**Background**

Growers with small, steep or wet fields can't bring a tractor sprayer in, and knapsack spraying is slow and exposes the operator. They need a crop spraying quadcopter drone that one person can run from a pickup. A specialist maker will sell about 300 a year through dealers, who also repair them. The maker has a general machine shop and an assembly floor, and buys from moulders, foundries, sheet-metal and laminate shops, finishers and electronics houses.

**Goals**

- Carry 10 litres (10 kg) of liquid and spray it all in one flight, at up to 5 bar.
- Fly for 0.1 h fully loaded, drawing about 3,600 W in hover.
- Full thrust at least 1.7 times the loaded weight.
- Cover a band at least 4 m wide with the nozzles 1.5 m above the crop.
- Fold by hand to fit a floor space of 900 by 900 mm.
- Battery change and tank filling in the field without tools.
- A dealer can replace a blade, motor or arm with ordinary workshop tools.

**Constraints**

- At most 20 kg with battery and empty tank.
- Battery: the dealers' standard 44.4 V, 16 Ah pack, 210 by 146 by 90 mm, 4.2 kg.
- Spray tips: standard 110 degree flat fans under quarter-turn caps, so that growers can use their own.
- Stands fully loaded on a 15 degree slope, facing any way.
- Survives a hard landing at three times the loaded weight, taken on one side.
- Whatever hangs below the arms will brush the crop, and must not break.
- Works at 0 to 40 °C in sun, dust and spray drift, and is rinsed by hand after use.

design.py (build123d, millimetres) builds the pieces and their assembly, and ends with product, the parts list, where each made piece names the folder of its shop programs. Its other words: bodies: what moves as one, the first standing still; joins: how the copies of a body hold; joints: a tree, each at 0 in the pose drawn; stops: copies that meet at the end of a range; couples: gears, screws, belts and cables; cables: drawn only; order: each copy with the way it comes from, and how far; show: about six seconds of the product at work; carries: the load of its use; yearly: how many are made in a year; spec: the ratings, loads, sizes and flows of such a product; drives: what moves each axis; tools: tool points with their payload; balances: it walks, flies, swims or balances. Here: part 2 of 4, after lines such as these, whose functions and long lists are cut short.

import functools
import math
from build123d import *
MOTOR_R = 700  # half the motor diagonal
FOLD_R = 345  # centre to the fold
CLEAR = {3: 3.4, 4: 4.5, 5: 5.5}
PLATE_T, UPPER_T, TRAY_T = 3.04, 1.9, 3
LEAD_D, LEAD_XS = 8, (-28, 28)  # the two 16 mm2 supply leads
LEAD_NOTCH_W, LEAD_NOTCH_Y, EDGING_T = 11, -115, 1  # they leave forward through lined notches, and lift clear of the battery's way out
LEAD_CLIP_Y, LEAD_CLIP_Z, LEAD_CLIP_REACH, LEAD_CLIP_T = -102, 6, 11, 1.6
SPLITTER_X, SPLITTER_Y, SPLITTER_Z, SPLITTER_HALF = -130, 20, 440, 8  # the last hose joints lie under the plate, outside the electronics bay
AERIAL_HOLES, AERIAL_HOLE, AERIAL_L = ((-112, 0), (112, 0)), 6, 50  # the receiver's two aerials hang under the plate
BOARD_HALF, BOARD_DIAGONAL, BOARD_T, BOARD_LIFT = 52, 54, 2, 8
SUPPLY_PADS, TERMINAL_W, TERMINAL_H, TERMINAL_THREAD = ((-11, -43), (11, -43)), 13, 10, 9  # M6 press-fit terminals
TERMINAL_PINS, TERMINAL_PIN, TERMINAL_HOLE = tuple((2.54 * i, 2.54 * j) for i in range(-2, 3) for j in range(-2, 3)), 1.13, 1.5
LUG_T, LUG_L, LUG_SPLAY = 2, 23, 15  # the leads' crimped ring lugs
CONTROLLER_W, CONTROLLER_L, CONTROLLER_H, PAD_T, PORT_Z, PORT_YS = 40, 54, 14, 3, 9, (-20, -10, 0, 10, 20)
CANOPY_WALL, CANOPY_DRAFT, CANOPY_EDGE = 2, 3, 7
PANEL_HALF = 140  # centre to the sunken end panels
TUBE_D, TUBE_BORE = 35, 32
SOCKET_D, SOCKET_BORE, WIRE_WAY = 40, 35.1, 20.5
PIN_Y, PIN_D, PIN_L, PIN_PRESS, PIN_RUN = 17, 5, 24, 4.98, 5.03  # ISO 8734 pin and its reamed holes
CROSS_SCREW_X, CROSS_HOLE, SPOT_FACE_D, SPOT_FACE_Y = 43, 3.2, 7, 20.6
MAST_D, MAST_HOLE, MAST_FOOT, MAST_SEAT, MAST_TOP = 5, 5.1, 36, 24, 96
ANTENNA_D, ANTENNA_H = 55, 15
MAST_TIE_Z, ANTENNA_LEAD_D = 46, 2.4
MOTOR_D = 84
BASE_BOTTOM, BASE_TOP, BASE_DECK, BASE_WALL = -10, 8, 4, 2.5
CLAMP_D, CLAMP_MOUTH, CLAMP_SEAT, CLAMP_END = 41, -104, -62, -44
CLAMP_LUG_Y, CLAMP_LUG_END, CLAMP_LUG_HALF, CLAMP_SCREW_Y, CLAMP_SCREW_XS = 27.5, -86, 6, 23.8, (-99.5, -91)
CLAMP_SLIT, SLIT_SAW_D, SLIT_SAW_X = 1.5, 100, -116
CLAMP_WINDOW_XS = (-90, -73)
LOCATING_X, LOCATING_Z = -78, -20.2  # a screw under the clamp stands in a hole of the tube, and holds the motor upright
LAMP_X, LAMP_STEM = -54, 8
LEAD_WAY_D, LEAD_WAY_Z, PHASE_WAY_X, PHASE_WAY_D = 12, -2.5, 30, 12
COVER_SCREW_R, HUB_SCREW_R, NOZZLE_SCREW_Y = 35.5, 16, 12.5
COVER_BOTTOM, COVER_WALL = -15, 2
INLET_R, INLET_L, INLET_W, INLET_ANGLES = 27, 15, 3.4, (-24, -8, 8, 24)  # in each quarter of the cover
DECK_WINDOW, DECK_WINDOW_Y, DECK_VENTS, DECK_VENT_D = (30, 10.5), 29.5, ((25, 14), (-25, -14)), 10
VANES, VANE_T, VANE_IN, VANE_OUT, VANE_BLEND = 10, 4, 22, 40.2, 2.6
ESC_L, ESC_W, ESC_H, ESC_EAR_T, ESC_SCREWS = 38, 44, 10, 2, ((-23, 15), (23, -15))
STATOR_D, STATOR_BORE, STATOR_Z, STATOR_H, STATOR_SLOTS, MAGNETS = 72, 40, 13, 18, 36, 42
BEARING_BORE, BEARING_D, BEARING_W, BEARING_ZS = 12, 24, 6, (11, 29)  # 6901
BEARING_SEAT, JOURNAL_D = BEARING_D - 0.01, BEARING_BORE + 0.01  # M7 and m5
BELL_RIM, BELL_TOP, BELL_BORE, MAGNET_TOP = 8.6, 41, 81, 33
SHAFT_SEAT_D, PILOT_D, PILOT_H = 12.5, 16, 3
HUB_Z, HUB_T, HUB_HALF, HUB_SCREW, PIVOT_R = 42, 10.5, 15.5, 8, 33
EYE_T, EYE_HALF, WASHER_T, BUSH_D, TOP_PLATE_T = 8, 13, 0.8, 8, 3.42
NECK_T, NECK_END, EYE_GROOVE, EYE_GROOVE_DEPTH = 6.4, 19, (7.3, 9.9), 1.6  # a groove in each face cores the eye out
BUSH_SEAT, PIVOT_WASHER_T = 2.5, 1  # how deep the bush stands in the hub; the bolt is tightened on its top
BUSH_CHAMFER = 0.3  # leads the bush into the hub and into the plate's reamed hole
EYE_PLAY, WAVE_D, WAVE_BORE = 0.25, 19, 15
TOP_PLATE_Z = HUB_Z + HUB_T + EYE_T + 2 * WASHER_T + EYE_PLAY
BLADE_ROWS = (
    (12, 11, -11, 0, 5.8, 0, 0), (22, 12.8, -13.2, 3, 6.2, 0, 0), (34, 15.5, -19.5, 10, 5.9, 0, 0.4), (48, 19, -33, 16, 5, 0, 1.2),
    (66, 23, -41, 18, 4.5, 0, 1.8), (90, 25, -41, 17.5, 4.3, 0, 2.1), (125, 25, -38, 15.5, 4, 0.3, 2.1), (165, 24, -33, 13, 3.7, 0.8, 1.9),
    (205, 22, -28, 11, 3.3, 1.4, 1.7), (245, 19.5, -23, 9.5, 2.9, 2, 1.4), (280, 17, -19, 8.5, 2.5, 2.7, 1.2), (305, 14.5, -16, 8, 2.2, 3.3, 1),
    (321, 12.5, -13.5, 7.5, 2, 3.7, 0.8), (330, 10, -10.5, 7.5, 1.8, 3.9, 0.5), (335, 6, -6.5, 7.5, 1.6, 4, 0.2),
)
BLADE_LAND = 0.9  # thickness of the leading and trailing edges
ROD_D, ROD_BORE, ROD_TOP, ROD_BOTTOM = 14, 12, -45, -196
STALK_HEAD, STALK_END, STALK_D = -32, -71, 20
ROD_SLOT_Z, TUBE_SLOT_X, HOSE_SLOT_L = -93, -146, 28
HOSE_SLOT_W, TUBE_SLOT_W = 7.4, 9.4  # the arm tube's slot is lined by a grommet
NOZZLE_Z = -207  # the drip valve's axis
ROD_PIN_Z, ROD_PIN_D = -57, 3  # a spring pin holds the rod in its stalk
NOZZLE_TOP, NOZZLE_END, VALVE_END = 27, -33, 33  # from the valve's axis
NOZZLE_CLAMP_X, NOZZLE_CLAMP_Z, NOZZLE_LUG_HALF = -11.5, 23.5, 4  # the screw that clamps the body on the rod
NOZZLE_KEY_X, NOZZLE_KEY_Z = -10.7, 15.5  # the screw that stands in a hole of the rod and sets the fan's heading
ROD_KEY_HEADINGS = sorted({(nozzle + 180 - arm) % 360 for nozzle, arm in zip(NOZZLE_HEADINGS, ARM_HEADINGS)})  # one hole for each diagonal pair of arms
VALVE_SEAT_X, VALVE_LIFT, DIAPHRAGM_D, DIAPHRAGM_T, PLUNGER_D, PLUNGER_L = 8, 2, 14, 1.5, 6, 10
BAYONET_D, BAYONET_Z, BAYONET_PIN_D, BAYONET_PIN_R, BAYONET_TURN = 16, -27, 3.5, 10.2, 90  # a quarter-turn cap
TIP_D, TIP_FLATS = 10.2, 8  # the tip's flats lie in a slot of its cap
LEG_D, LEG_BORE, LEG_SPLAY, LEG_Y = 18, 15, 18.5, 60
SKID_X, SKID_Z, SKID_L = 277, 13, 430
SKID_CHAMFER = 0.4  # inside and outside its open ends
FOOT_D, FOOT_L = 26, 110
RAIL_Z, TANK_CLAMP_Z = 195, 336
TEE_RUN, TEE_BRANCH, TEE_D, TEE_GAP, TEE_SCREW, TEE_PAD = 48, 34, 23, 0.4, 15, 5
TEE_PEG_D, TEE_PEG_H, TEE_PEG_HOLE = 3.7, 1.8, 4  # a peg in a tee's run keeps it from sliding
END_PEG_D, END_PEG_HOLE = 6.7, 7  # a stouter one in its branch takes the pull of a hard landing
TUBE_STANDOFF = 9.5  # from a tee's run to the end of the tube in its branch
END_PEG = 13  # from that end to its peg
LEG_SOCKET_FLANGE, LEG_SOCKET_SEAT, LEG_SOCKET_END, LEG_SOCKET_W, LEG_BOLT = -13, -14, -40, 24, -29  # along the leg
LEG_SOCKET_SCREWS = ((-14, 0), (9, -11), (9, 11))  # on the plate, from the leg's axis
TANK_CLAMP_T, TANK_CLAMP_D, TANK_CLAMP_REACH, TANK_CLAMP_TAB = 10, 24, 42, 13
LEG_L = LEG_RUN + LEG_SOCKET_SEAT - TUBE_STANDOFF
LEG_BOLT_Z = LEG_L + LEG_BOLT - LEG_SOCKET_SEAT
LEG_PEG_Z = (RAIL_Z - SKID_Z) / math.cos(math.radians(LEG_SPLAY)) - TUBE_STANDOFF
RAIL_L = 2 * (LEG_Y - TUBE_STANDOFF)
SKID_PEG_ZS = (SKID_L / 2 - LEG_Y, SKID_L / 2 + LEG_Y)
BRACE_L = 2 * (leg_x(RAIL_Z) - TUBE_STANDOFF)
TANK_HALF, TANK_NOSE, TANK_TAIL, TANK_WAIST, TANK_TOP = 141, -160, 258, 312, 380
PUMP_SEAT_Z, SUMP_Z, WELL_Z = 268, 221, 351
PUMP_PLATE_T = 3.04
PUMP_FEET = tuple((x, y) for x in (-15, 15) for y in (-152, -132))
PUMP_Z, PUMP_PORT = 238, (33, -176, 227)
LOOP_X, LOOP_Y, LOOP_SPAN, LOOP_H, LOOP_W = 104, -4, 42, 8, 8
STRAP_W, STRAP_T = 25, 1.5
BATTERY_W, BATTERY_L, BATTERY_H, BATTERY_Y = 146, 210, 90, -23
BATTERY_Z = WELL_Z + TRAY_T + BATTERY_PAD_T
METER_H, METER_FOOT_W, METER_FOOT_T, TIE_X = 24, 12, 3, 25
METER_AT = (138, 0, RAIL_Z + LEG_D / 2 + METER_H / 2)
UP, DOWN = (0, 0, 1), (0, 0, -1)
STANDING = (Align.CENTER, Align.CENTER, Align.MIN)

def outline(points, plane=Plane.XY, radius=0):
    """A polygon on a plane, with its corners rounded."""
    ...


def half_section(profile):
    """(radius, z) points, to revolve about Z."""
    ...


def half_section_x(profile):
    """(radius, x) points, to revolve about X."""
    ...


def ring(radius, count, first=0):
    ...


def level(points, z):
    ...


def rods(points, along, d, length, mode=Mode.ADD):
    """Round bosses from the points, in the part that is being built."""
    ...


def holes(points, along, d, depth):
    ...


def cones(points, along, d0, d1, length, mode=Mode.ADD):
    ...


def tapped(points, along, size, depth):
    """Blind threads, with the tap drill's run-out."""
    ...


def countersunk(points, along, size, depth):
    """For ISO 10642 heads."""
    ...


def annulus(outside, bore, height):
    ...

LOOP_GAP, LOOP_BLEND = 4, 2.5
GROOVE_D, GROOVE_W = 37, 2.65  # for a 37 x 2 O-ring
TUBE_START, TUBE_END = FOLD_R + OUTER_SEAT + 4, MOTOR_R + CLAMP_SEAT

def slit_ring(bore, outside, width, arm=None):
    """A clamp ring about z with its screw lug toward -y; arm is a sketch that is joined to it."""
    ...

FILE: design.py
@functools.cache
def make_arm_tube():
    """x counts from the drone's centre."""
    with BuildPart() as tube:
        with BuildSketch(Plane.YZ.offset(TUBE_START)):
            Circle(TUBE_D / 2)
            Circle(TUBE_BORE / 2, mode=Mode.SUBTRACT)
        extrude(amount=TUBE_END - TUBE_START)
        holes([(FOLD_R + CROSS_SCREW_X, -TUBE_D, 0)], (0, 1, 0), CROSS_HOLE, 2 * TUBE_D)
        holes([(MOTOR_R + LOCATING_X, 0, 0)], DOWN, CROSS_HOLE, TUBE_D)
        with BuildSketch():
            with Locations((MOTOR_R + TUBE_SLOT_X, 0)):
                SlotOverall(HOSE_SLOT_L, TUBE_SLOT_W)
        extrude(amount=-TUBE_D, mode=Mode.SUBTRACT)
    return tube.part


# ---------------------------------------------------------------- motor
COVER_SCREWS, HUB_SCREWS = ring(COVER_SCREW_R, 4, 45), ring(HUB_SCREW_R, 4, 45)
PROP_SCREWS = [(x, y) for x in (-HUB_SCREW, HUB_SCREW) for y in (-HUB_SCREW, HUB_SCREW)]
CLAMP_SCREWS = [(x, y) for x in CLAMP_SCREW_XS for y in (-CLAMP_SCREW_Y, CLAMP_SCREW_Y)]
BASE_BLEND, CUP_BLEND, DECK_HOLE, COVER_THREAD, CLAMP_WINDOW = 6.5, 5, 22, 7, (11, 14)
CLAMP_NECK_Y, CLAMP_ROOM_END, LEAD_WAY_END, HEAD_SEAT_D, HEAD_SEAT_DEPTH = 21, -47, -35, 6.5, 0.2


def clamp_section():
    """Across the tube clamp: a ring with a rail at each side."""
    with BuildSketch(Plane.YZ.offset(CLAMP_MOUTH)) as section:
        Circle(CLAMP_D / 2)
        Rectangle(2 * CLAMP_LUG_Y, 2 * CLAMP_LUG_HALF)
        fillet([v for v in section.vertices() if 1 < abs(v.Y) and abs(v.X) < CLAMP_LUG_Y - 1], BASE_BLEND)
    return section.sketch


def base_plan():
    """The motor base from above: the cup, a neck, and the clamp's rails."""
    with BuildSketch() as plan:
        Circle(MOTOR_D / 2)
        Rectangle(-CLAMP_MOUTH, 2 * CLAMP_NECK_Y, align=(Align.MAX, Align.CENTER))
        with Locations((CLAMP_MOUTH, 0)):
            Rectangle(CLAMP_LUG_END - CLAMP_MOUTH, 2 * CLAMP_LUG_Y + 2, align=(Align.MIN, Align.CENTER))
        fillet([v for v in plan.vertices() if abs(abs(v.Y) - CLAMP_NECK_Y) < 0.01], BASE_BLEND)
    return plan.sketch


def cup_plan():
    """The speed controller's room, with a boss for each screw of its cover"""
    with BuildSketch(Plane.XY.offset(BASE_BOTTOM)) as cup:
        Circle(MOTOR_D / 2 - BASE_WALL)
        with Locations(*COVER_SCREWS):
            Circle(4.2, mode=Mode.SUBTRACT)
        fillet([v for v in cup.vertices() if abs(v.Y) > 1 and math.hypot(v.X, v.Y) > MOTOR_D / 2 - BASE_WALL - 0.01], CUP_BLEND)
    return cup.sketch


def clamp_windows():
    with BuildSketch() as windows:
        with Locations(*[(x, 0) for x in CLAMP_WINDOW_XS]):
            RectangleRounded(*CLAMP_WINDOW, 3.4)
    return windows.sketch


def deck_windows():
    with BuildSketch() as windows:
        with Locations((0, -DECK_WINDOW_Y), (0, DECK_WINDOW_Y)):
            RectangleRounded(*DECK_WINDOW, 5)
    return windows.sketch


@functools.cache
def make_motor_base():
    """A shallow cup for the speed controller, with a slit clamp for the arm tube toward -x."""
    with BuildPart() as base:
        with Locations((CLAMP_END, 0, BASE_BOTTOM)):
            Box(2 * MOTOR_D, 2 * MOTOR_D, BASE_TOP - BASE_BOTTOM, align=(Align.MIN, Align.CENTER, Align.MIN))
        extrude(clamp_section(), CLAMP_END - CLAMP_MOUTH)
        extrude(base_plan(), CLAMP_D, both=True, mode=Mode.INTERSECT)
        extrude(cup_plan(), BASE_DECK - BASE_BOTTOM, mode=Mode.SUBTRACT)
        holes([(CLAMP_MOUTH, 0, 0)], (1, 0, 0), SOCKET_BORE, CLAMP_SEAT - CLAMP_MOUTH)
        cones([(CLAMP_MOUTH, 0, 0)], (1, 0, 0), SOCKET_BORE + 1, SOCKET_BORE, 0.5, Mode.SUBTRACT)
        holes([(CLAMP_SEAT, 0, 0)], (1, 0, 0), TUBE_BORE, CLAMP_ROOM_END - CLAMP_SEAT)
        holes([(CLAMP_SEAT, 0, LEAD_WAY_Z)], (1, 0, 0), LEAD_WAY_D, LEAD_WAY_END - CLAMP_SEAT)
        holes([(SLIT_SAW_X, 0, -CLAMP_SLIT / 2)], UP, SLIT_SAW_D, CLAMP_SLIT)
        extrude(clamp_windows(), CLAMP_D, mode=Mode.SUBTRACT)
        holes(level(CLAMP_SCREWS, CLAMP_LUG_HALF - HEAD_SEAT_DEPTH), UP, HEAD_SEAT_D, CLAMP_LUG_HALF)
        holes(level(CLAMP_SCREWS, 0), UP, CLEAR[3], CLAMP_LUG_HALF)
        holes(level(CLAMP_SCREWS, 0), DOWN, 3, 2 * CLAMP_LUG_HALF)
        holes([(LAMP_X, 0, 0)], DOWN, LAMP_STEM, CLAMP_D)
        holes([(0, 0, BASE_DECK)], UP, DECK_HOLE, BASE_TOP)
        holes([(PHASE_WAY_X, 0, BASE_DECK)], UP, PHASE_WAY_D, BASE_TOP)
        extrude(deck_windows(), BASE_TOP, mode=Mode.SUBTRACT)
        holes(level(DECK_VENTS, BASE_DECK), UP, DECK_VENT_D, BASE_TOP)
        holes(level(ESC_SCREWS, BASE_DECK), UP, 3, BASE_TOP)
        holes([(LOCATING_X, 0, LOCATING_Z)], DOWN, HEAD_SEAT_D, 2)
        holes([(LOCATING_X, 0, LOCATING_Z)], UP, 3, 4)
        countersunk(level(HUB_SCREWS, BASE_DECK), UP, 3, BASE_TOP)
        tapped(level(COVER_SCREWS, BASE_BOTTOM), UP, 3, COVER_THREAD)
    return base.part


COVER_SEAT = BASE_BOTTOM - COVER_WALL  # under the heads of its screws
NOZZLE_SCREWS = [(0, y) for y in (-NOZZLE_SCREW_Y, NOZZLE_SCREW_Y)]
SMALL_INSERT_D, SMALL_INSERT_L = 4, 5


@functools.cache
def make_controller_cover():
    r, floor = MOTOR_D / 2, COVER_BOTTOM + COVER_WALL
    with BuildPart() as cover:
        revolve(half_section([(0, COVER_BOTTOM), (r - 3.2, COVER_BOTTOM), (r - 0.1, BASE_BOTTOM - 2), (r, BASE_BOTTOM), (r - 2.3, BASE_BOTTOM),
                              (r - 2.4, BASE_BOTTOM - 1.2), (r - 4.2, floor), (0, floor)]), Axis.Z)
        cones(level(COVER_SCREWS, floor), UP, 10.6, 10.4, BASE_BOTTOM - floor)
        cones(level(COVER_SCREWS, COVER_BOTTOM), UP, 6.8, 6.6, COVER_SEAT - COVER_BOTTOM, Mode.SUBTRACT)
        holes(level(COVER_SCREWS, COVER_BOTTOM), UP, CLEAR[3], 10)
        cones(level(NOZZLE_SCREWS, floor), UP, 8.4, 8.2, 4.5)
        holes(level(NOZZLE_SCREWS, COVER_BOTTOM), UP, SMALL_INSERT_D, 10)
        with BuildSketch(Plane.XY.offset(COVER_BOTTOM)):
            for angle in INLET_ANGLES:
                with PolarLocations(INLET_R, 4, angle):
                    SlotOverall(INLET_L, INLET_W)
        extrude(amount=COVER_WALL, mode=Mode.SUBTRACT)
    return cover.part


HUB_TOP = BEARING_ZS[1] + BEARING_W
STATOR_HUB_OUTSIDE = [(STATOR_BORE / 2 - 0.53, HUB_TOP), (STATOR_BORE / 2 - 0.03, HUB_TOP - 0.5),
                      (STATOR_BORE / 2 - 0.03, STATOR_Z), (22, STATOR_Z), (22, BASE_TOP)]
STATOR_HUB_SHOULDER, STATOR_HUB_THREAD = 21.5, 8


@functools.cache
def make_stator_hub():
    """Carries the stator outside and the two bearings inside"""
    seat, shoulder = BEARING_SEAT / 2, STATOR_HUB_SHOULDER / 2
    with BuildPart() as hub:
        revolve(half_section(STATOR_HUB_OUTSIDE + [(seat + 0.5, BASE_TOP), (seat, BASE_TOP + 0.5), (seat, BEARING_ZS[0] + BEARING_W),
                                                   (shoulder, BEARING_ZS[0] + BEARING_W),
                                                   (shoulder, BEARING_ZS[1]), (seat, BEARING_ZS[1]), (seat, HUB_TOP - 0.5), (seat + 0.5, HUB_TOP)]), Axis.Z)
        tapped(level(HUB_SCREWS, BASE_TOP), UP, 3, STATOR_HUB_THREAD)
    return hub.part


OUTLET_BAND_Z, OUTLET_BAND_W, OUTLET_BAND_R, BELL_FLOOR = 35, 3.15, 38.5, HUB_TOP + 2  # the groove under the crown, where the air leaves
VANE_TOP = 38.5
BELL_OUTSIDE = [(18, HUB_Z), (19, BELL_TOP), (MOTOR_D / 2 - 2, BELL_TOP), (MOTOR_D / 2, BELL_TOP - 2), (MOTOR_D / 2, BELL_RIM)]
BELL_INSIDE = [(BELL_BORE / 2 + 0.5, BELL_RIM), (BELL_BORE / 2, BELL_RIM + 0.5), (BELL_BORE / 2, MAGNET_TOP),
               (36, MAGNET_TOP), (36, OUTLET_BAND_Z), (25, OUTLET_BAND_Z), (25, BELL_FLOOR), (SHAFT_SEAT_D / 2, BELL_FLOOR)]


def fan_channels():
    """The rooms between the bell's vanes, from below."""
    with BuildSketch(Plane.XY.offset(MAGNET_TOP)) as channels:
        Circle(VANE_OUT)
        Circle(VANE_IN, mode=Mode.SUBTRACT)
        with PolarLocations(0, VANES):
            Rectangle(MOTOR_D, VANE_T, align=(Align.MIN, Align.CENTER), mode=Mode.SUBTRACT)
        fillet(channels.vertices(), VANE_BLEND)
    return channels.sketch


@functools.cache
def make_bell():
    """The rotor's cup, and a centrifugal fan."""
    with BuildPart() as bell:
        revolve(half_section(BELL_OUTSIDE + BELL_INSIDE + [(SHAFT_SEAT_D / 2, HUB_Z - 0.3), (SHAFT_SEAT_D / 2 + 0.3, HUB_Z)]), Axis.Z)
        low, high = OUTLET_BAND_Z, OUTLET_BAND_Z + OUTLET_BAND_W
        revolve(half_section([(OUTLET_BAND_R, low), (MOTOR_D, low), (MOTOR_D, high), (OUTLET_BAND_R, high)]), Axis.Z, mode=Mode.SUBTRACT)
        extrude(fan_channels(), VANE_TOP - MAGNET_TOP, dir=UP, mode=Mode.SUBTRACT)
        holes(level(PROP_SCREWS, HUB_Z), DOWN, 3, HUB_Z - BELL_FLOOR)
    return bell.part


RETAINER_GAP = 0.5  # the shaft ends inside the lower bearing, so that the retainer clamps the inner rings
SHAFT_END, SHAFT_THREAD = BEARING_ZS[0] + RETAINER_GAP, 10
SHAFT_OUTSIDE = [(JOURNAL_D / 2 - 0.5, SHAFT_END), (JOURNAL_D / 2, SHAFT_END + 0.5), (JOURNAL_D / 2, BELL_FLOOR - 0.5),
                 (SHAFT_SEAT_D / 2 + 0.02, BELL_FLOOR + 0.5), (SHAFT_SEAT_D / 2 + 0.02, HUB_Z),
                 (PILOT_D / 2 - 0.03, HUB_Z), (PILOT_D / 2 - 0.03, HUB_Z + PILOT_H - 0.5), (PILOT_D / 2 - 0.53, HUB_Z + PILOT_H)]


@functools.cache
def make_motor_shaft():
    """Pressed through the bell; its head takes the thrust and centres the propeller hub"""
    with BuildPart() as shaft:
        revolve(half_section([(0, SHAFT_END)] + SHAFT_OUTSIDE + [(0, HUB_Z + PILOT_H)]), Axis.Z)
        tapped([(0, 0, SHAFT_END)], UP, 5, SHAFT_THREAD)
    return shaft.part


# Outside, bore, length
BEARING_SPACER = (15.4, 12.1, BEARING_ZS[1] - BEARING_ZS[0] - BEARING_W)
BELL_SPACER = (15.4, 12.6, BELL_FLOOR - HUB_TOP)
RETAINER = (15.4, CLEAR[5], 2)
BLADE_BUSH = (BUSH_D - 0.04, 4.1, BUSH_SEAT + EYE_T + 2 * WASHER_T + EYE_PLAY + TOP_PLATE_T)
BLADE_WASHER = (24, BUSH_D + 0.2, WASHER_T)


def make_bearing_spacer():
    return annulus(*BEARING_SPACER)


def make_bell_spacer():
    return annulus(*BELL_SPACER)


def make_shaft_retainer():
    return annulus(*RETAINER)


def make_blade_bush():
    """Stands in both the hub and its plate, takes the blade's pull, and bears the bolt's preload"""
    with BuildPart() as bush:
        add(annulus(*BLADE_BUSH))
        chamfer(bush.edges().filter_by(GeomType.CIRCLE).group_by(SortBy.RADIUS)[-1], BUSH_CHAMFER)
    return bush.part


def make_blade_washer():
    return annulus(*BLADE_WASHER)


# ---------------------------------------------------------------- propeller
PIVOTS = [(-PIVOT_R, 0), (PIVOT_R, 0)]
HUB_SLOT_X = 15


def hub_plan():
    """A middle with a round end over each blade pivot."""
    with BuildSketch() as plan:
        RectangleRounded(2 * (PIVOT_R - EYE_HALF) + 1, 2 * HUB_HALF, 0.4)
        SlotCenterToCenter(2 * PIVOT_R, 2 * EYE_HALF - 1)
        fillet([v for v in plan.vertices() if abs(abs(v.Y) - EYE_HALF + 0.5) < 0.01 and abs(v.X) < PIVOT_R - 1], 2.5)
        with Locations((-HUB_SLOT_X, 0), (HUB_SLOT_X, 0)):
            SlotOverall(14, 6, rotation=90, mode=Mode.SUBTRACT)
    return plan.sketch


@functools.cache
def make_propeller_hub():
    """The blades lie on its two ends, and fold until they meet its raised middle."""
    with BuildPart() as hub:
        extrude(hub_plan(), TOP_PLATE_Z - HUB_Z)
        with Locations((PIVOT_R - EYE_HALF, 0, HUB_T), Location((EYE_HALF - PIVOT_R, 0, HUB_T), (0, 0, 180))):
            Box(30, 40, 20, align=(Align.MIN, Align.CENTER, Align.MIN), mode=Mode.SUBTRACT)
        holes([(0, 0, 0)], UP, PILOT_D, TOP_PLATE_Z - HUB_Z)
        holes(level(PROP_SCREWS, 0), UP, CLEAR[3], TOP_PLATE_Z - HUB_Z)
        holes(level(PIVOTS, 0), UP, 4, HUB_T)
        holes(level(PIVOTS, HUB_T), DOWN, BUSH_D, BUSH_SEAT)
    return hub.part


@functools.cache
def make_hub_plate():
    with BuildPart() as plate:
        extrude(hub_plan(), TOP_PLATE_T)
        holes([(0, 0, 0)], UP, 8, TOP_PLATE_T)
        holes(level(PROP_SCREWS, 0), UP, CLEAR[3], TOP_PLATE_T)
        holes(level(PIVOTS, 0), UP, BUSH_D, TOP_PLATE_T)  # reamed H7: they hold the bushes' upper ends
    return plate.part


def blade_row(x):
    """The blade's sizes at any station, on a smooth curve through the listed ones."""
    k = max(i for i, row in enumerate(BLADE_ROWS[:-1]) if row[0] <= x)
    before, near, far, after = (BLADE_ROWS[min(max(i, 0), len(BLADE_ROWS) - 1)] for i in range(k - 1, k + 3))
    span = far[0] - near[0]
    t = (x - near[0]) / span
    return [(1 - t) ** 2 * ((1 + 2 * t) * b + t * span * (c - a) / (far[0] - before[0]))
            + t**2 * ((3 - 2 * t) * c + (t - 1) * span * (d - b) / (after[0] - near[0]))
            for a, b, c, d in zip(before, near, far, after)]


BLADE_ROOT, BLADE_TIP, BLADE_STEPS = BLADE_ROWS[0][0], BLADE_ROWS[-1][0], 32
BLADE_SECTIONS = [blade_row(BLADE_ROOT + (BLADE_TIP - BLADE_ROOT) * math.sin(math.pi / 2 * k / BLADE_STEPS) ** 2)
                  for k in range(BLADE_STEPS + 1)]  # closer toward both ends


def blade_point(row, sense, share, lift=0.0):
    """On a blade's arched chord, share of the way from the leading to the trailing edge."""
    x, lead, trail, angle, _, rise, arch = row
    y = lead + (trail - lead) * share
    return (x, sense * y, rise + y * math.tan(math.radians(angle)) + 4 * arch * share * (1 - share) + lift)


AEROFOIL = ((0, 0), (0.04, 0.42), (0.13, 0.8), (0.3, 1), (0.55, 0.82), (0.8, 0.42), (1, 0))  # share of the chord, share of the thickness


def blade_section(row, sense):
    camber = 0.5 + 0.35 * min(row[3] / 6, 1)  # the share of the thickness that lies over the chord
    faces = [[blade_point(row, sense, s, side * (BLADE_LAND / 2 + t * part * (row[4] - BLADE_LAND))) for s, t in AEROFOIL]
             for side, part in ((1, camber), (-1, 1 - camber))]
    back, belly = (Edge.make_spline([Vector(p) for p in points], parameters=[math.sqrt(s) for s, _ in AEROFOIL]) for points in faces)
    return Face(Wire([back, Edge.make_line(faces[0][-1], faces[1][-1]), belly, Edge.make_line(faces[1][0], faces[0][0])]))


@functools.cache
def blade(sense):
    """A folding blade along +x from its pivot; sense 1 leads with its +y edge."""
    with BuildPart() as piece:
        loft([blade_section(row, sense) for row in BLADE_SECTIONS])
        eye = EYE_HALF - 0.5
        extrude(outline([(0, 0.5 - eye), (8, -eye), (NECK_END, -eye), (NECK_END, eye), (8, eye), (0, eye - 0.5)]), NECK_T / 2, both=True)
        Cylinder(eye, EYE_T)
        with Locations((0, 0, EYE_T / 2 - EYE_GROOVE_DEPTH), (0, 0, -EYE_T / 2)):
            add(annulus(2 * EYE_GROOVE[1], 2 * EYE_GROOVE[0], EYE_GROOVE_DEPTH), mode=Mode.SUBTRACT)
        holes([(0, 0, -EYE_T)], UP, BUSH_D + 0.2, 2 * EYE_T)
    return piece.part


def make_blade_ccw():
    return blade(1)


def make_blade_cw():
    return blade(-1)


# ---------------------------------------------------------------- nozzle
STALK_SEAT = COVER_BOTTOM - 4  # under the flanges of its two sleeves
# From the cover: barrel, then flange. The barrel is 10 % shorter than the rubber is thick
STALK_SLEEVE_OUTSIDE, STALK_SLEEVE_BORE = [(2.3, 0), (2.3, 3.6), (3.5, 3.6), (3.5, 4.4)], 3.2
STALK_SLEEVE_L = STALK_SLEEVE_OUTSIDE[-1][1]


def make_stalk_sleeve():
    """Lets the stalk's screw be tightened on metal"""
    with BuildPart() as sleeve:
        revolve(half_section([(STALK_SLEEVE_BORE / 2, 0), *STALK_SLEEVE_OUTSIDE, (STALK_SLEEVE_BORE / 2, STALK_SLEEVE_L)]), Axis.Z)
    return sleeve.part


@functools.cache
def make_nozzle_stalk():
    """The rod's soft root, which gives way in a crop."""
    with BuildPart() as stalk:
        revolve(half_section([(5.5, COVER_BOTTOM), (17, COVER_BOTTOM), (16.6, STALK_SEAT - 2), (13, STALK_HEAD),
                              (STALK_D / 2, STALK_HEAD - 1), (STALK_D / 2 - 0.3, STALK_END),
                              (ROD_D / 2 + 0.4, STALK_END), (ROD_D / 2 - 0.2, STALK_END + 1), (ROD_D / 2 - 0.2, ROD_TOP), (4.5, ROD_TOP)]), Axis.Z)
        holes(level(NOZZLE_SCREWS, COVER_BOTTOM), DOWN, 2 * STALK_SLEEVE_OUTSIDE[0][0], 10)
        for _, y in NOZZLE_SCREWS:
            with BuildSketch(Plane.XY.offset(STALK_SEAT)):
                with Locations((0, y + math.copysign(4, y))):
                    SlotCenterToCenter(8, 7.4, rotation=90)
            extrude(amount=STALK_END, mode=Mode.SUBTRACT)
        holes([(-STALK_D, 0, ROD_PIN_Z)], (1, 0, 0), ROD_PIN_D, 2 * STALK_D)
    return stalk.part


@functools.cache
def make_nozzle_rod():
    with BuildPart() as rod:
        with BuildSketch(Plane.XY.offset(ROD_BOTTOM)):
            Circle(ROD_D / 2)
            Circle(ROD_BORE / 2, mode=Mode.SUBTRACT)
        extrude(amount=ROD_TOP - ROD_BOTTOM)
        with BuildSketch(Plane.YZ):
            with Locations((0, ROD_SLOT_Z)):
                SlotOverall(HOSE_SLOT_L, HOSE_SLOT_W, rotation=90)
        extrude(amount=-ROD_D, mode=Mode.SUBTRACT)
        holes([(-ROD_D, 0, ROD_PIN_Z)], (1, 0, 0), ROD_PIN_D, 2 * ROD_D)
        for heading in ROD_KEY_HEADINGS:
            holes([(0, 0, NOZZLE_Z + NOZZLE_KEY_Z)], (*ring(1, 1, heading)[0], 0), CROSS_HOLE, ROD_D)
    return rod.part


ROD_SEAT, SCREEN_SEAT = ROD_BOTTOM - NOZZLE_Z, -8
CONNECTOR_THREAD, CONNECTOR_L, CONNECTOR_FLOOR = 4, 16, 3  # an M5 push-in connector stands in the rod, and comes out of it with the body and its hose
NOZZLE_GASKET, NOZZLE_GASKET_FITTED = (BAYONET_D, 9.6, 1.5), 1.2
TIP_FACE = NOZZLE_END - NOZZLE_GASKET_FITTED
TIP_FLANGE, NOZZLE_CAP_MOUTH, NOZZLE_CAP_END = TIP_FACE - 2, -22, -42
PLUNGER_END = VALVE_SEAT_X + DIAPHRAGM_T + PLUNGER_L + VALVE_LIFT


@functools.cache
def make_nozzle_body():
    """A bought anti-drip body: a slit socket for the rod, the valve under its ribbed cap toward +x, and a bayonet spigot."""
    spigot = BAYONET_D / 2
    with BuildPart() as body:
        revolve(half_section([(0, NOZZLE_TOP), (10, NOZZLE_TOP), (10, NOZZLE_TOP - 3), (9, NOZZLE_TOP - 3.5), (9, ROD_SEAT), (10.5, ROD_SEAT - 0.5),
                              (10.5, ROD_SEAT - 2), (6, ROD_SEAT - 3), (6, -3), (7.8, -6), (7.8, -18.5), (10.5, -19), (10.5, -21),
                              (spigot, -21.2), (spigot, NOZZLE_END + 0.5), (spigot - 0.5, NOZZLE_END), (0, NOZZLE_END)]), Axis.Z)
        revolve(half_section_x([(0, 0), (5.5, 0), (8.6, 3), (8.6, 11.5), (11.6, 11.5), (11.3, 24.5), (6.5, 24.5), (6.2, VALVE_END), (0, VALVE_END)]), Axis.X)
        cones([(11.5, y, z) for y, z in ring(11.6, 8)], (1, 0, 0), 3.2, 2.8, 12)
        with BuildSketch(Plane.XZ):
            with Locations((NOZZLE_CLAMP_X + 3, NOZZLE_CLAMP_Z)):
                SlotCenterToCenter(6, 6.8)
        extrude(amount=NOZZLE_LUG_HALF, both=True)
        rods([(0, 0, NOZZLE_KEY_Z)], (-1, 0, 0), 7, -NOZZLE_KEY_X)
        extrude(outline([(0, ROD_SEAT - 2), (-9, ROD_SEAT - 2), (-9, 4), (-12, 2), (-12, -2), (-9, -4), (-9, -19.5), (0, -19.5)], Plane.XZ), 1, both=True)
        rods([(0, -BAYONET_PIN_R, BAYONET_Z)], (0, 1, 0), BAYONET_PIN_D, 2 * BAYONET_PIN_R)
        holes([(0, 0, ROD_SEAT)], UP, ROD_D + 0.04, NOZZLE_TOP)
        cones([(0, 0, NOZZLE_TOP)], DOWN, ROD_D + 1, ROD_D, 0.5, Mode.SUBTRACT)
        with Locations((0, 0, NOZZLE_KEY_Z + 4)):
            Box(20, 1.2, NOZZLE_TOP, align=(Align.MAX, Align.CENTER, Align.MIN), mode=Mode.SUBTRACT)
        holes([(NOZZLE_CLAMP_X, 0, NOZZLE_CLAMP_Z)], (0, 1, 0), CLEAR[3], NOZZLE_LUG_HALF)
        holes([(NOZZLE_CLAMP_X, 0, NOZZLE_CLAMP_Z)], (0, -1, 0), 3, NOZZLE_LUG_HALF)
        holes([(0, 0, NOZZLE_KEY_Z)], (-1, 0, 0), 3, -NOZZLE_KEY_X)
        # The passages: down from the connector, out through the seat, round it under the diaphragm, and down to the screen
        holes([(0, 0, ROD_SEAT)], DOWN, 5, CONNECTOR_THREAD + 1.5)
        holes([(0, 0, ROD_SEAT)], DOWN, 3.5, ROD_SEAT)
        holes([(-2.5, 0, 0)], (1, 0, 0), 4, VALVE_SEAT_X + 2.5)
        floor, back, chamber = VALVE_SEAT_X - 2.5, VALVE_SEAT_X + DIAPHRAGM_T + VALVE_LIFT + 1, DIAPHRAGM_D / 2 + 0.05
        revolve(half_section_x([(0, VALVE_SEAT_X), (3.2, VALVE_SEAT_X), (3.2, floor), (chamber, floor), (chamber, back), (PLUNGER_D / 2 + 0.1, back),
                                (PLUNGER_D / 2 + 0.1, PLUNGER_END), (1.2, PLUNGER_END), (1.2, VALVE_END), (0, VALVE_END)]), Axis.X, mode=Mode.SUBTRACT)
        holes([(0, 0, -5.3)], (1, 0, 0), 2.8, floor)
        holes([(0, 0, NOZZLE_END)], UP, 11.8, SCREEN_SEAT - NOZZLE_END)
        holes([(0, 0, SCREEN_SEAT)], UP, 7.8, 4.4)
    return body.part


def make_valve_diaphragm():
    """The body's moving part: a rubber diaphragm on a sprung plunger. Its clamped rim and the spring behind it aren't drawn"""
    with BuildPart() as diaphragm:
        rods([(0, 0, 0)], (1, 0, 0), DIAPHRAGM_D, DIAPHRAGM_T)
        rods([(DIAPHRAGM_T, 0, 0)], (1, 0, 0), PLUNGER_D, PLUNGER_L)
    return diaphragm.part


def tip_section(play):
    with BuildSketch() as section:
        Circle(TIP_D / 2 + play)
        Rectangle(2 * TIP_D, TIP_FLATS + 2 * play, mode=Mode.INTERSECT)
    return section.sketch


@functools.cache
def make_nozzle_cap():
    """A bought quarter-turn cap. Its two grooves end at a stop, and its slot keys the tip in line with its wings."""
    bore, groove = BAYONET_D / 2 + 0.15, BAYONET_PIN_D + 0.1
    with BuildPart() as cap:
        revolve(half_section([(bore + 0.5, NOZZLE_CAP_MOUTH), (12.3, NOZZLE_CAP_MOUTH), (11.9, TIP_FLANGE + 1), (10.4, TIP_FLANGE - 2), (7.2, NOZZLE_CAP_END),
                              (0, NOZZLE_CAP_END), (0, TIP_FLANGE), (bore, TIP_FLANGE), (bore, NOZZLE_CAP_MOUTH - 0.5)]), Axis.Z)
        extrude(tip_section(0.1), NOZZLE_CAP_END - 1, mode=Mode.SUBTRACT)
        for side in (-1, 1):
            with BuildSketch(Plane.XY.offset(NOZZLE_CAP_MOUTH)):
                with Locations((side * 14.2, 0)):
                    RectangleRounded(7, 2.8, 1)
            extrude(amount=-14, taper=1)
            reach, top = side * (BAYONET_PIN_R + 0.3), BAYONET_Z + BAYONET_PIN_D / 2
            revolve(half_section([(side * 6, top - groove), (reach, top - groove), (reach, top), (side * 6, top)]), Axis.Z, BAYONET_TURN, mode=Mode.SUBTRACT)
        with Locations((0, 0, top - groove)):
            Box(2 * reach, groove + 0.2, 10, align=STANDING, mode=Mode.SUBTRACT)
            Box(groove, 2 * reach, groove, align=STANDING, mode=Mode.SUBTRACT)
        with Locations((0, 0, NOZZLE_CAP_MOUTH)):
            for heading in (45, 67.5, 90, 112.5, 135):
                with PolarLocations(12, 2, heading):
                    Box(4, 1.8, 4, mode=Mode.SUBTRACT)
    return cap.part


# ---------------------------------------------------------------- landing gear
# Holes across the tubes: height, heading about the tube, diameter
LEG_CROSS_HOLES = [(END_PEG, 0, END_PEG_HOLE), (LEG_PEG_Z, 0, TEE_PEG_HOLE), (LEG_BOLT_Z, 90, CLEAR[3])]
SKID_CROSS_HOLES = [(z, 0, TEE_PEG_HOLE) for z in SKID_PEG_ZS]
RAIL_CROSS_HOLES = [(END_PEG, 90 - LEG_SPLAY, END_PEG_HOLE), (RAIL_L / 2, 0, TEE_PEG_HOLE), (RAIL_L - END_PEG, 90 - LEG_SPLAY, END_PEG_HOLE)]
BRACE_CROSS_HOLES = [(z, 0, END_PEG_HOLE) for z in (END_PEG, BRACE_L - END_PEG)]


def gear_tube(length, cross_holes):
    """A tube of the landing gear, drilled for the pegs of its tees."""
    with BuildPart() as tube:
        add(annulus(LEG_D, LEG_BORE, length))
        for z, heading, d in cross_holes:
            (x, y), = ring(1, 1, heading)
            holes([(x * LEG_D, y * LEG_D, z)], (-x, -y, 0), d, 2 * LEG_D)
    return tube.part


def make_leg():
    return gear_tube(LEG_L, LEG_CROSS_HOLES)


def make_skid():
    with BuildPart() as skid:
        add(gear_tube(SKID_L, SKID_CROSS_HOLES))
        rims = skid.edges().group_by(Axis.Z)
        chamfer(rims[0] + rims[-1], SKID_CHAMFER)
    return skid.part


def make_rail():
    return gear_tube(RAIL_L, RAIL_CROSS_HOLES)


def make_brace():
    return gear_tube(BRACE_L, BRACE_CROSS_HOLES)


FOOT_BORE = LEG_D - 0.6


def make_foot_sleeve():
    return annulus(FOOT_D, FOOT_BORE, FOOT_L)

LEG_SOCKET_TOP = Plane((0, 0, 0), x_dir=(math.cos(math.radians(LEG_SPLAY)), 0, -math.sin(math.radians(LEG_SPLAY))),
                       z_dir=(math.sin(math.radians(LEG_SPLAY)), 0, math.cos(math.radians(LEG_SPLAY))))
LEG_SOCKET_BORE, LEG_SOCKET_THREAD = LEG_D + 0.1, 6


@functools.cache
def make_leg_socket():
    """z runs up the leg; the top is cut at the splay and lies under the lower plate."""
    with BuildPart() as socket:
        extrude(outline([(-20.5, -8), (-10, -15.5), (15.5, -15.5), (15.5, 15.5), (-10, 15.5), (-20.5, 8)], Plane.XY.offset(LEG_SOCKET_FLANGE), 3), 25)
        split(bisect_by=LEG_SOCKET_TOP, keep=Keep.BOTTOM)
        with BuildSketch(Plane.XY.offset(LEG_SOCKET_END)):
            RectangleRounded(LEG_SOCKET_W, LEG_SOCKET_W, 8.5)
        extrude(amount=LEG_SOCKET_FLANGE - LEG_SOCKET_END)
        holes([(0, 0, LEG_SOCKET_END)], UP, LEG_SOCKET_BORE, LEG_SOCKET_SEAT - LEG_SOCKET_END)
        cones([(0, 0, LEG_SOCKET_END)], UP, LEG_SOCKET_BORE + 1, LEG_SOCKET_BORE, 0.5, Mode.SUBTRACT)
        holes([(0, -LEG_SOCKET_W, LEG_BOLT)], (0, 1, 0), CLEAR[3], 2 * LEG_SOCKET_W)
        tapped([LEG_SOCKET_TOP.from_local_coords(p) for p in LEG_SOCKET_SCREWS], -LEG_SOCKET_TOP.z_dir, 3, LEG_SOCKET_THREAD)
    return socket.part


@functools.cache
def make_tank_clamp():
    with BuildSketch() as tab:
        with Locations((-TANK_CLAMP_REACH / 2, 0)):
            SlotCenterToCenter(TANK_CLAMP_REACH, TANK_CLAMP_TAB)
    with BuildPart() as clamp:
        add(slit_ring(LEG_D, TANK_CLAMP_D, TANK_CLAMP_T, tab.sketch))
        holes([(-TANK_CLAMP_REACH, 0, 0)], UP, CLEAR[4], TANK_CLAMP_T)
    return clamp.part


TEE_NUT_POCKET = 2.4


@functools.cache
def make_tee_half():
    """Half of a tube tee: its run along x, its branch along y, open toward -z. One ear takes a screw's head, the other a nut."""
    with BuildPart() as half:
        rods([(-TEE_RUN / 2, 0, 0)], (1, 0, 0), TEE_D, TEE_RUN)
        rods([(0, 0, 0)], (0, 1, 0), TEE_D - 0.2, TEE_BRANCH)
        extrude(outline([(-21, 5), (21, 5), (21, 18), (9, 28), (-9, 28), (-21, 18)], radius=3), TEE_PAD, taper=1)
        cones([(-TEE_SCREW, TEE_SCREW, 0)], UP, 10, 9.6, TEE_PAD + TEE_NUT_POCKET)
        split(bisect_by=Plane.XY.offset(TEE_GAP / 2), keep=Keep.TOP)
        holes([(-TEE_RUN, 0, 0)], (1, 0, 0), LEG_D, 2 * TEE_RUN)
        holes([(0, TUBE_STANDOFF, 0)], (0, 1, 0), LEG_D, TEE_BRANCH)
        holes([(0, 0, 0)], (0, 1, 0), LEG_BORE + 1, TEE_BRANCH)
        for y, peg in ((0, TEE_PEG_D), (TUBE_STANDOFF + END_PEG, END_PEG_D)):
            cones([(0, y, LEG_D / 2 + 0.5)], DOWN, peg, peg - 0.3, TEE_PEG_H + 0.5)
        holes([(x, TEE_SCREW, 0) for x in (-TEE_SCREW, TEE_SCREW)], UP, CLEAR[3], TEE_D)
        with BuildSketch(Plane.XY.offset(TEE_PAD)):
            with Locations((-TEE_SCREW, TEE_SCREW)):
                RegularPolygon(2.85, 6, major_radius=False, rotation=45)
        extrude(amount=TEE_D, mode=Mode.SUBTRACT)
    return half.part


# ---------------------------------------------------------------- bought parts
@functools.cache
def make_screw(kind, size, length):
    """ISO 4762 cap, ISO 7380 button or ISO 10642 countersunk head."""
    r = size / 2
    if kind == "ISO4762":
        head, top, key = {3: 2.75, 4: 3.5}[size], size, {3: 2.5, 4: 3}[size]
        profile = [(r, 0), (head, 0), (head, 0.9 * top), (0.9 * head, top)]
    elif kind == "ISO7380":
        head, top, key = 0.95 * size, 0.55 * size, {3: 2, 4: 2.5, 5: 3, 6: 4}[size]
        profile = [(r, 0), (head, 0), (head, 0.15 * top), (0.9 * head, 0.4 * top), (0.41 * head, top)]
    else:
        top, key = 0, {3: 2, 4: 2.5}[size]
        profile = [(r, -0.62 * size), (1.12 * size, 0)]
    with BuildPart() as screw:
        revolve(half_section([(0, -length), (0.77 * r, -length), (r, 0.12 * size - length)] + profile + [(0, top)]), Axis.Z)
        with BuildSketch(Plane.XY.offset(top)):
            RegularPolygon(key / 2, 6, major_radius=False)
        extrude(amount=-0.4 * size, mode=Mode.SUBTRACT)
    return screw.part


def hexagon_nut(height, collar=0):
    with BuildPart() as nut:
        with BuildSketch():
            RegularPolygon(2.75, 6, major_radius=False)
        extrude(amount=height)
        if collar:
            cones([(0, 0, height)], UP, 5.2, 4.4, collar)
        holes([(0, 0, 0)], UP, 3, height + collar)
    return nut.part


def turned(profile):
    with BuildPart() as piece:
        revolve(half_section(profile), Axis.Z)
    return piece.part


def make_hinge_pin():
    r = PIN_D / 2
    return turned([(0, 0), (r - 0.4, 0), (r, 0.4), (r, PIN_L - 0.4), (r - 0.4, PIN_L), (0, PIN_L)])


def make_lock_ring():
    with BuildPart() as o_ring:
        Torus(GROOVE_D / 2 + 1, 1)
    return o_ring.part


def make_rod_pin():
    return annulus(ROD_PIN_D + 0.04, ROD_PIN_D - 1.2, STALK_D)


def make_bearing_outer():
    r = BEARING_D / 2
    return turned([(10.2, 0), (r, 0), (r, BEARING_W), (10.2, BEARING_W), (10.2, BEARING_W - 0.3), (8, BEARING_W - 0.3), (8, 0.3), (10.2, 0.3)])


def make_stator():
    """Laminated, with a coil on each tooth"""
    with BuildPart() as stator:
        add(annulus(50, STATOR_BORE, STATOR_H))
        with PolarLocations(STATOR_D / 2 - 0.05, STATOR_SLOTS):
            Box(1.2, 4.6, STATOR_H, align=(Align.MAX, Align.CENTER, Align.MIN))
        with Locations((0, 0, -3)):
            with PolarLocations(24.6, STATOR_SLOTS):
                Box(10.3, 3.8, STATOR_H + 6, align=(Align.MIN, Align.CENTER, Align.MIN))
    return stator.part


MAGNET_H = 22


def make_magnet_ring():
    """A steel ring lined with magnets"""
    with BuildPart() as magnets:
        add(annulus(BELL_BORE - 0.06, BELL_BORE - 3.4, MAGNET_H))
        with Locations((0, 0, 2)):
            with PolarLocations(STATOR_D / 2 + 0.6, MAGNETS):
                Box(2.5, 4.4, STATOR_H, align=(Align.MIN, Align.CENTER, Align.MIN))
    return magnets.part


def case(width, length, height, corner=3, edge=1):
    with BuildPart() as box:
        with BuildSketch():
            RectangleRounded(width, length, corner)
        extrude(amount=height)
        chamfer(box.edges().group_by(Axis.Z)[-1], edge)
    return box.part


def make_speed_controller():
    """Potted in a finned case, which two screws draw against the deck at z = 0"""
    with BuildPart() as controller:
        with BuildSketch():
            RectangleRounded(ESC_L, ESC_W, 3)
        extrude(amount=-ESC_H)
        with BuildSketch():
            with Locations(*[(x - math.copysign(3, x), y) for x, y in ESC_SCREWS]):
                SlotCenterToCenter(6, 7)
        extrude(amount=-ESC_EAR_T)
        holes(level(ESC_SCREWS, 0), DOWN, CLEAR[3], ESC_EAR_T)
        with Locations((0, 0, -ESC_H)):
            with GridLocations(4, 0, 8, 1):
                Box(2.4, ESC_W + 2, 2.5, align=STANDING, mode=Mode.SUBTRACT)
    return controller.part


def make_position_lamp():
    """A clear dome under the tube clamp, on a stem."""
    with BuildPart() as lamp:
        revolve(half_section([(0, -11), (5, -10.4), (8, -8), (9, -4), (9, 0), (LAMP_STEM / 2 - 0.03, 0), (LAMP_STEM / 2 - 0.03, 5), (0, 5)]), Axis.Z)
    return lamp.part


def make_flight_controller():
    """With five keyed ports in each side"""
    with BuildPart() as controller:
        add(case(CONTROLLER_W, CONTROLLER_L, CONTROLLER_H, 2))
        with Locations(*[(x, y, PORT_Z) for x in (-CONTROLLER_W / 2, CONTROLLER_W / 2) for y in PORT_YS]):
            Box(8, 8, 3.4, mode=Mode.SUBTRACT)
    return controller.part


SIGNAL_PLUG_L = 8


def make_signal_plug():
    with BuildPart() as plug:
        with Locations((-4, 0, 0)):
            Box(4 + SIGNAL_PLUG_L, 8.03, 3.43, align=(Align.MIN, Align.CENTER, Align.CENTER))
    return plug.part


def power_shell(width, height, length, socket=0, nose=0):
    """A two-pole power connector along x, keyed by two cut corners; socket: how deep it is hollow, nose: how far it enters its mate."""
    def keyed(inset, x):
        y, z, cut = width / 2 - inset, height / 2 - inset, height / 4
        return outline([(-y, -z), (y - cut, -z), (y, cut - z), (y, z - cut), (y - cut, z), (-y, z)], Plane.YZ.offset(x))

    with BuildPart() as shell:
        extrude(keyed(0, 0), length)
        if socket:
            extrude(keyed(0.9, length), -socket, mode=Mode.SUBTRACT)
        if nose:
            extrude(keyed(0.88, 0), -nose)
    return shell.part


PLUG_L, QS8, QS8_PITCH = 9, (26, 12.5, 28), 12
BATTERY_PLUG_SIZE, PLUG_NOSE, PLUG_CAP_X = (32, 15, 16), 10, 12


def make_battery_plug():
    """A grip with the nose that enters the frame's QS8 plug."""
    width, height, _ = QS8
    with BuildPart() as plug:
        add(power_shell(*BATTERY_PLUG_SIZE))
        with Locations(Location((BATTERY_PLUG_SIZE[2], 0, 0), (0, 0, 180))):
            add(power_shell(width, height, 1, nose=PLUG_NOSE))
    return plug.part


def make_plug_cap():
    width, height, length = BATTERY_PLUG_SIZE
    with BuildPart() as cap:
        with Locations((PLUG_CAP_X, 0, 0)):
            add(power_shell(width + 3, height + 3, length + PLUG_NOSE + 2 - PLUG_CAP_X))
        add(make_battery_plug(), mode=Mode.SUBTRACT)
    return cap.part


def make_antenna():
    with BuildPart() as antenna:
        with BuildSketch(Plane.XZ):
            with BuildLine():
                Polyline((0, ANTENNA_H), (0, 0), (ANTENNA_D / 2 - 6, 0))
                Spline((ANTENNA_D / 2 - 6, 0), (ANTENNA_D / 2, 6), (ANTENNA_D / 2 - 7, 12.5), (0, ANTENNA_H), tangents=((1, 0), (-1, 0)))
            make_face()
        revolve(axis=Axis.Z)
    return antenna.part


def make_status_lamp():
    with BuildPart() as lamp:
        add(case(21, 21, 9, 4, 1.5))
        cones([(0, 0, 9)], UP, 7, 4, 1.5)
        with Locations((-13, 0, 4.5)):
            Box(7, 7, 5)
    return lamp.part


def make_battery():
    """A cased pack with a button and four charge lamps in its near face."""
    with BuildPart() as pack:
        Box(BATTERY_W, BATTERY_L, BATTERY_H, align=STANDING)
        fillet(pack.edges().filter_by(Axis.Y) + pack.edges().filter_by(Axis.Z) + pack.edges().filter_by(Axis.X), 6)
        face = Plane.XZ.offset(BATTERY_L / 2)
        with BuildSketch(face):
            with Locations((-15, 64)):
                RectangleRounded(84, 34, 4)
            with Locations((0, 28)):
                RectangleRounded(110, 16, 4)
        extrude(amount=-2, mode=Mode.SUBTRACT)
        rods([(-42, 2 - BATTERY_L / 2, 68)], (0, -1, 0), 9, 2)
        rods([(x, 2 - BATTERY_L / 2, 68) for x in (-26, -16, -6, 4)], (0, -1, 0), 3, 1)
        rods([(BATTERY_W / 2, 16 - BATTERY_L / 2, 64)], (1, 0, 0), 19, 6)
    return pack.part


STRAP_Z, STRAP_STOP = TANK_TOP + LOOP_GAP - STRAP_T / 2, LOOP_X + LOOP_W / 2
BUCKLE_L, STRAP_TAIL = 20, ((-130, 368), (-142, 343))  # the tail hangs over the tank's shoulder
STRAP_SEAM = 25  # how far the other end is sewn back on itself


def webbing(points):
    """The strap's run, seen along y."""
    with BuildSketch(Plane.XZ) as section:
        with BuildLine():
            FilletPolyline(*points, radius=STRAP_T)
            offset(amount=STRAP_T / 2, side=Side.BOTH)
        make_face()
    return section.sketch


def make_strap():
    """Sewn round the right loop; it runs over the battery, under the left loop and through the buckle's cam, to a tail that is pulled."""
    top, edge, knee = BATTERY_Z + BATTERY_H + STRAP_T / 2, BATTERY_W / 2 - 0.6, LOOP_X - LOOP_W / 2 - 2
    slope = Vector(edge - knee, top - STRAP_Z).normalized()
    over, beyond = TANK_TOP + LOOP_H + STRAP_T / 2 + 0.2, STRAP_STOP + STRAP_T / 2 + 0.2
    seam = Vector(knee + STRAP_T + 0.2, STRAP_Z) + slope * ((over - STRAP_Z) / slope.Y)
    with BuildPart() as strap:
        extrude(webbing([seam + slope * STRAP_SEAM, seam, (beyond, over), (beyond, STRAP_Z), (knee, STRAP_Z), (edge, top), (-edge, top), (-knee, STRAP_Z),
                         (-STRAP_STOP - BUCKLE_L - 3.5, STRAP_Z), *STRAP_TAIL]), STRAP_W / 2, both=True)
    return strap.part


def make_buckle():
    """Bears on the left loop; the strap runs through it, and its sprung cam bites the webbing."""
    with BuildPart() as buckle:
        add(case(BUCKLE_L, STRAP_W + 7, 9, 3, 1.5))
        with Locations((-1, 0, STRAP_Z - TANK_TOP)):
            Box(11, STRAP_W - 4, 10, align=STANDING, mode=Mode.SUBTRACT)
        with Locations((0, 0, STRAP_Z - TANK_TOP)):
            Box(BUCKLE_L, STRAP_W, STRAP_T, mode=Mode.SUBTRACT)
        rods([(1, -STRAP_W / 2, STRAP_Z - TANK_TOP + STRAP_T / 2 + 2)], (0, 1, 0), 4.6, STRAP_W)
        with Locations((-2, 0, 7.5)):
            Box(7, STRAP_W - 5, 1.5)
    return buckle.part


PUMP_TOP = PUMP_SEAT_Z - PUMP_PLATE_T
PUMP_BACK = -96
PORT_DEPTH = 9


def hose_nuts(ports):
    """Compression nuts for 12 mm hose, on the part that is being built: mouth and way in."""
    for mouth, inward in ports:
        rods([mouth], inward, 16.5, PORT_DEPTH)
        holes([mouth], inward, 12, PORT_DEPTH)


def make_pump():
    """Diaphragm head toward -y, with a hose port at each side and its bypass valve's screw in front; crank case; motor can."""
    with BuildPart() as pump:
        extrude(outline([(-13, 213), (13, 213), (19, 223), (17, 247), (-17, 247), (-19, 223)], Plane.XZ.offset(160), 2), 29)
        extrude(outline([(-25, 230), (-16, 216), (16, 216), (25, 230), (21, PUMP_TOP), (-21, PUMP_TOP)], Plane.XZ.offset(126), 2), 34)
        with Locations((0, -168, 252)):
            Box(34, 18, 14)
        rods([(x, -130, 238) for x in (-23, 23)], (0, -1, 0), 9, 36)
        rods([(x, -166, 238) for x in (-23, 23)] + [(x, -177, 254) for x in (-12, 0, 12)] + [(0, -189, 226)], (0, -1, 0), 5, 2.5)
        rods([(0, -126, PUMP_Z)], (0, 1, 0), 48, PUMP_BACK + 126)
        holes([(0, -122, PUMP_Z)], (0, 1, 0), 42, 26)
        holes([(0, -122, PUMP_Z)], (0, -1, 0), 6.06, 24)
        x, y, z = PUMP_PORT
        rods([(-x, y, z)], (1, 0, 0), 14, 2 * x)
        hose_nuts([((-x, y, z), (1, 0, 0)), ((x, y, z), (-1, 0, 0))])
        holes([(-x, y, z)], (1, 0, 0), 7, 2 * x)
        holes(level(PUMP_FEET, PUMP_TOP), DOWN, 3, 7)
    return pump.part


def make_pump_rotor():
    with BuildPart() as rotor:
        revolve(half_section([(0, 0), (19.5, 0), (20.5, 1), (20.5, 25.5), (3, 25.5), (3, 49.9), (0, 49.9)]), Axis.Z)
    return rotor.part


METER_L = 56


def make_flow_meter():
    """A paddle wheel in a round case, its two hose ports along y."""
    with BuildPart() as meter:
        Cylinder(19, METER_H)
        fillet(meter.edges().filter_by(GeomType.CIRCLE), 3)
        with Locations((0, 0, -METER_H / 2)):
            Box(2 * TIE_X + 10, METER_FOOT_W, METER_FOOT_T, align=STANDING)
        rods([(0, -METER_L / 2, 0)], (0, 1, 0), 14, METER_L)
        hose_nuts([((0, -METER_L / 2, 0), (0, 1, 0)), ((0, METER_L / 2, 0), (0, -1, 0))])
        rods(level(ring(19, 4, 45), -3), UP, 7, 12)
        holes([(0, -METER_L / 2, 0)], (0, 1, 0), 7, METER_L)
    return meter.part


def make_cable_tie():
    """Round the flow meter's foot and the brace."""
    with BuildSketch(Plane.YZ) as bundle:
        with Locations((0, -METER_H / 2)):
            Rectangle(METER_FOOT_W, METER_FOOT_T, align=(Align.CENTER, Align.MIN))
        with Locations((0, RAIL_Z - METER_AT[2])):
            Circle(LEG_D / 2)
        make_hull()
    with BuildPart() as tie:
        extrude(offset(bundle.sketch, 1.2, mode=Mode.PRIVATE), 1.8, both=True)
        extrude(bundle.sketch, 2, both=True, mode=Mode.SUBTRACT)
    return tie.part


def make_mast_tie():
    """Round the mast and the antenna's lead, which lies toward -x."""
    with BuildSketch() as bundle:
        Circle(MAST_D / 2)
        with Locations((-(MAST_D + ANTENNA_LEAD_D) / 2, 0)):
            Circle(ANTENNA_LEAD_D / 2)
        make_hull()
    with BuildPart() as tie:
        extrude(offset(bundle.sketch, 1, mode=Mode.PRIVATE), 1.25, both=True)
        with Locations((0, MAST_D / 2 + 2, 0)):
            Box(4, 3.6, 4.4)
        extrude(bundle.sketch, 3, both=True, mode=Mode.SUBTRACT)
    return tie.part


def make_lead_clip():
    """A cushioned P-clip round a supply lead, which keeps a pull off its terminal; its tab points to -x"""
    with BuildPart() as clip:
        rods([(0, -5, LEAD_CLIP_Z)], (0, 1, 0), 2 * LEAD_CLIP_Z - 0.2, 10)
        Box(LEAD_CLIP_REACH + 4, 10, LEAD_CLIP_T, align=(Align.MAX, Align.CENTER, Align.MIN))
        holes([(0, -5, LEAD_CLIP_Z)], (0, 1, 0), LEAD_D, 10)
        holes([(-LEAD_CLIP_REACH, 0, 0)], UP, CLEAR[3], LEAD_CLIP_T)
    return clip.part


def make_notch_edging():
    """Rubber edging round a supply lead's notch, from the notch's round end as far as the canopy"""
    length = PANEL_HALF - CANOPY_WALL - 1 + LEAD_NOTCH_Y
    with BuildPart() as edging:
        for width, z, height, mode in ((LEAD_NOTCH_W + 3, -EDGING_T, EDGING_T, Mode.ADD), (LEAD_NOTCH_W, 0, PLATE_T, Mode.ADD),
                                       (LEAD_NOTCH_W + 3, PLATE_T, EDGING_T, Mode.ADD), (LEAD_NOTCH_W - 2 * EDGING_T, -EDGING_T, 10, Mode.SUBTRACT)):
            with BuildSketch(Plane.XY.offset(z)):
                Circle(width / 2)
                Rectangle(width, length, align=(Align.CENTER, Align.MAX))
            extrude(amount=height, mode=mode)
    return edging.part


def make_supply_terminal():
    """A tinned brass block on 25 square pins, whose corners bite into the plating of the board's holes"""
    with BuildPart() as terminal:
        add(case(TERMINAL_W, TERMINAL_W, TERMINAL_H, 0.5, 0.3))
        with BuildSketch():
            with Locations(*TERMINAL_PINS):
                Rectangle(TERMINAL_PIN, TERMINAL_PIN)
        extrude(amount=-BOARD_T - 1)
        holes([(0, 0, TERMINAL_H)], DOWN, 6, TERMINAL_THREAD)
    return terminal.part


def make_ring_lug():
    """Crimped on a supply lead, which leaves toward -y"""
    with BuildPart() as lug:
        with BuildSketch():
            Circle(6)
            Rectangle(LEAD_D - 1, 12, align=(Align.CENTER, Align.MAX))
        extrude(amount=LUG_T)
        rods([(0, -LUG_L, LEAD_D / 2 + 0.5)], (0, 1, 0), LEAD_D + 1.4, LUG_L - 10)
        holes([(0, -LUG_L, LEAD_D / 2 + 0.5)], (0, 1, 0), LEAD_D, LUG_L - 13)
        holes([(0, 0, 0)], UP, 6.4, LUG_T)
    return lug.part


def make_aerial():
    """A rubber whip whose foot is pushed through the lower plate"""
    r = AERIAL_HOLE / 2
    return turned([(0, -AERIAL_L), (1.6, -AERIAL_L), (2.5, -4), (r + 1.5, -2), (r + 1.5, 0), (r, 0), (r, PLATE_T), (r + 1, PLATE_T), (2, PLATE_T + 3), (0, PLATE_T + 3)])


RING_T, RING_SKIRT = 3, 3  # how far a push-in fitting's release ring stands out and goes in
# Hose size, mouth, way out; each fitting's ports
COUPLER = ((6, (-15, 0, 0), (-1, 0, 0)), (6, (15, 0, 0), (1, 0, 0)))
LINE_COUPLER = ((8, (-16, 0, 0), (-1, 0, 0)), (8, (16, 0, 0), (1, 0, 0)))
REDUCER = ((12, (-18, 0, 0), (-1, 0, 0)), (8, (18, 0, 0), (1, 0, 0)))
BRANCH = ((8, (-20, 0, 0), (-1, 0, 0)), (6, (18, -12, 0), (1, 0, 0)), (6, (18, 12, 0), (1, 0, 0)))
SPLITTER = ((6, (-18, 0, 0), (-1, 0, 0)), (6, (17, -SPLITTER_HALF, 0), (1, 0, 0)), (6, (17, SPLITTER_HALF, 0), (1, 0, 0)))
ELBOW = ((12, (24, 0, 0), (1, 0, 0)),)
ELBOW_SEAT = 16


def push_fitting(ports):
    """A push-in hose fitting: a barrel at each port, round a chamber in the middle."""
    bore = ports[0][0] - 2
    with BuildPart() as fitting:
        if len(ports) == 2:
            rods([ports[0][1]], (1, 0, 0), ports[1][0] + 3, 2 * ports[1][1][0])
        else:
            Cylinder(bore / 2 + 2.5, bore + 6)
        for size, mouth, out in ports:
            rods([mouth], -Vector(out), size + 6.5, 13.5)
        roots = [Vector(mouth) - Vector(out) * 12 for _, mouth, out in ports]
        for (size, _, _), root in zip(ports, roots):
            rods([(0, 0, 0)], root, size + 2.6, root.length)
        Cylinder(bore / 2, bore + 0.6, mode=Mode.SUBTRACT)
        for (size, mouth, out), root in zip(ports, roots):
            holes([mouth], -Vector(out), size + 3, RING_SKIRT)
            holes([mouth], -Vector(out), size, 11)
            holes([mouth], -Vector(out), size - 2, 12.8)
            holes([(0, 0, 0)], root, size - 2.6, root.length)
    return fitting.part
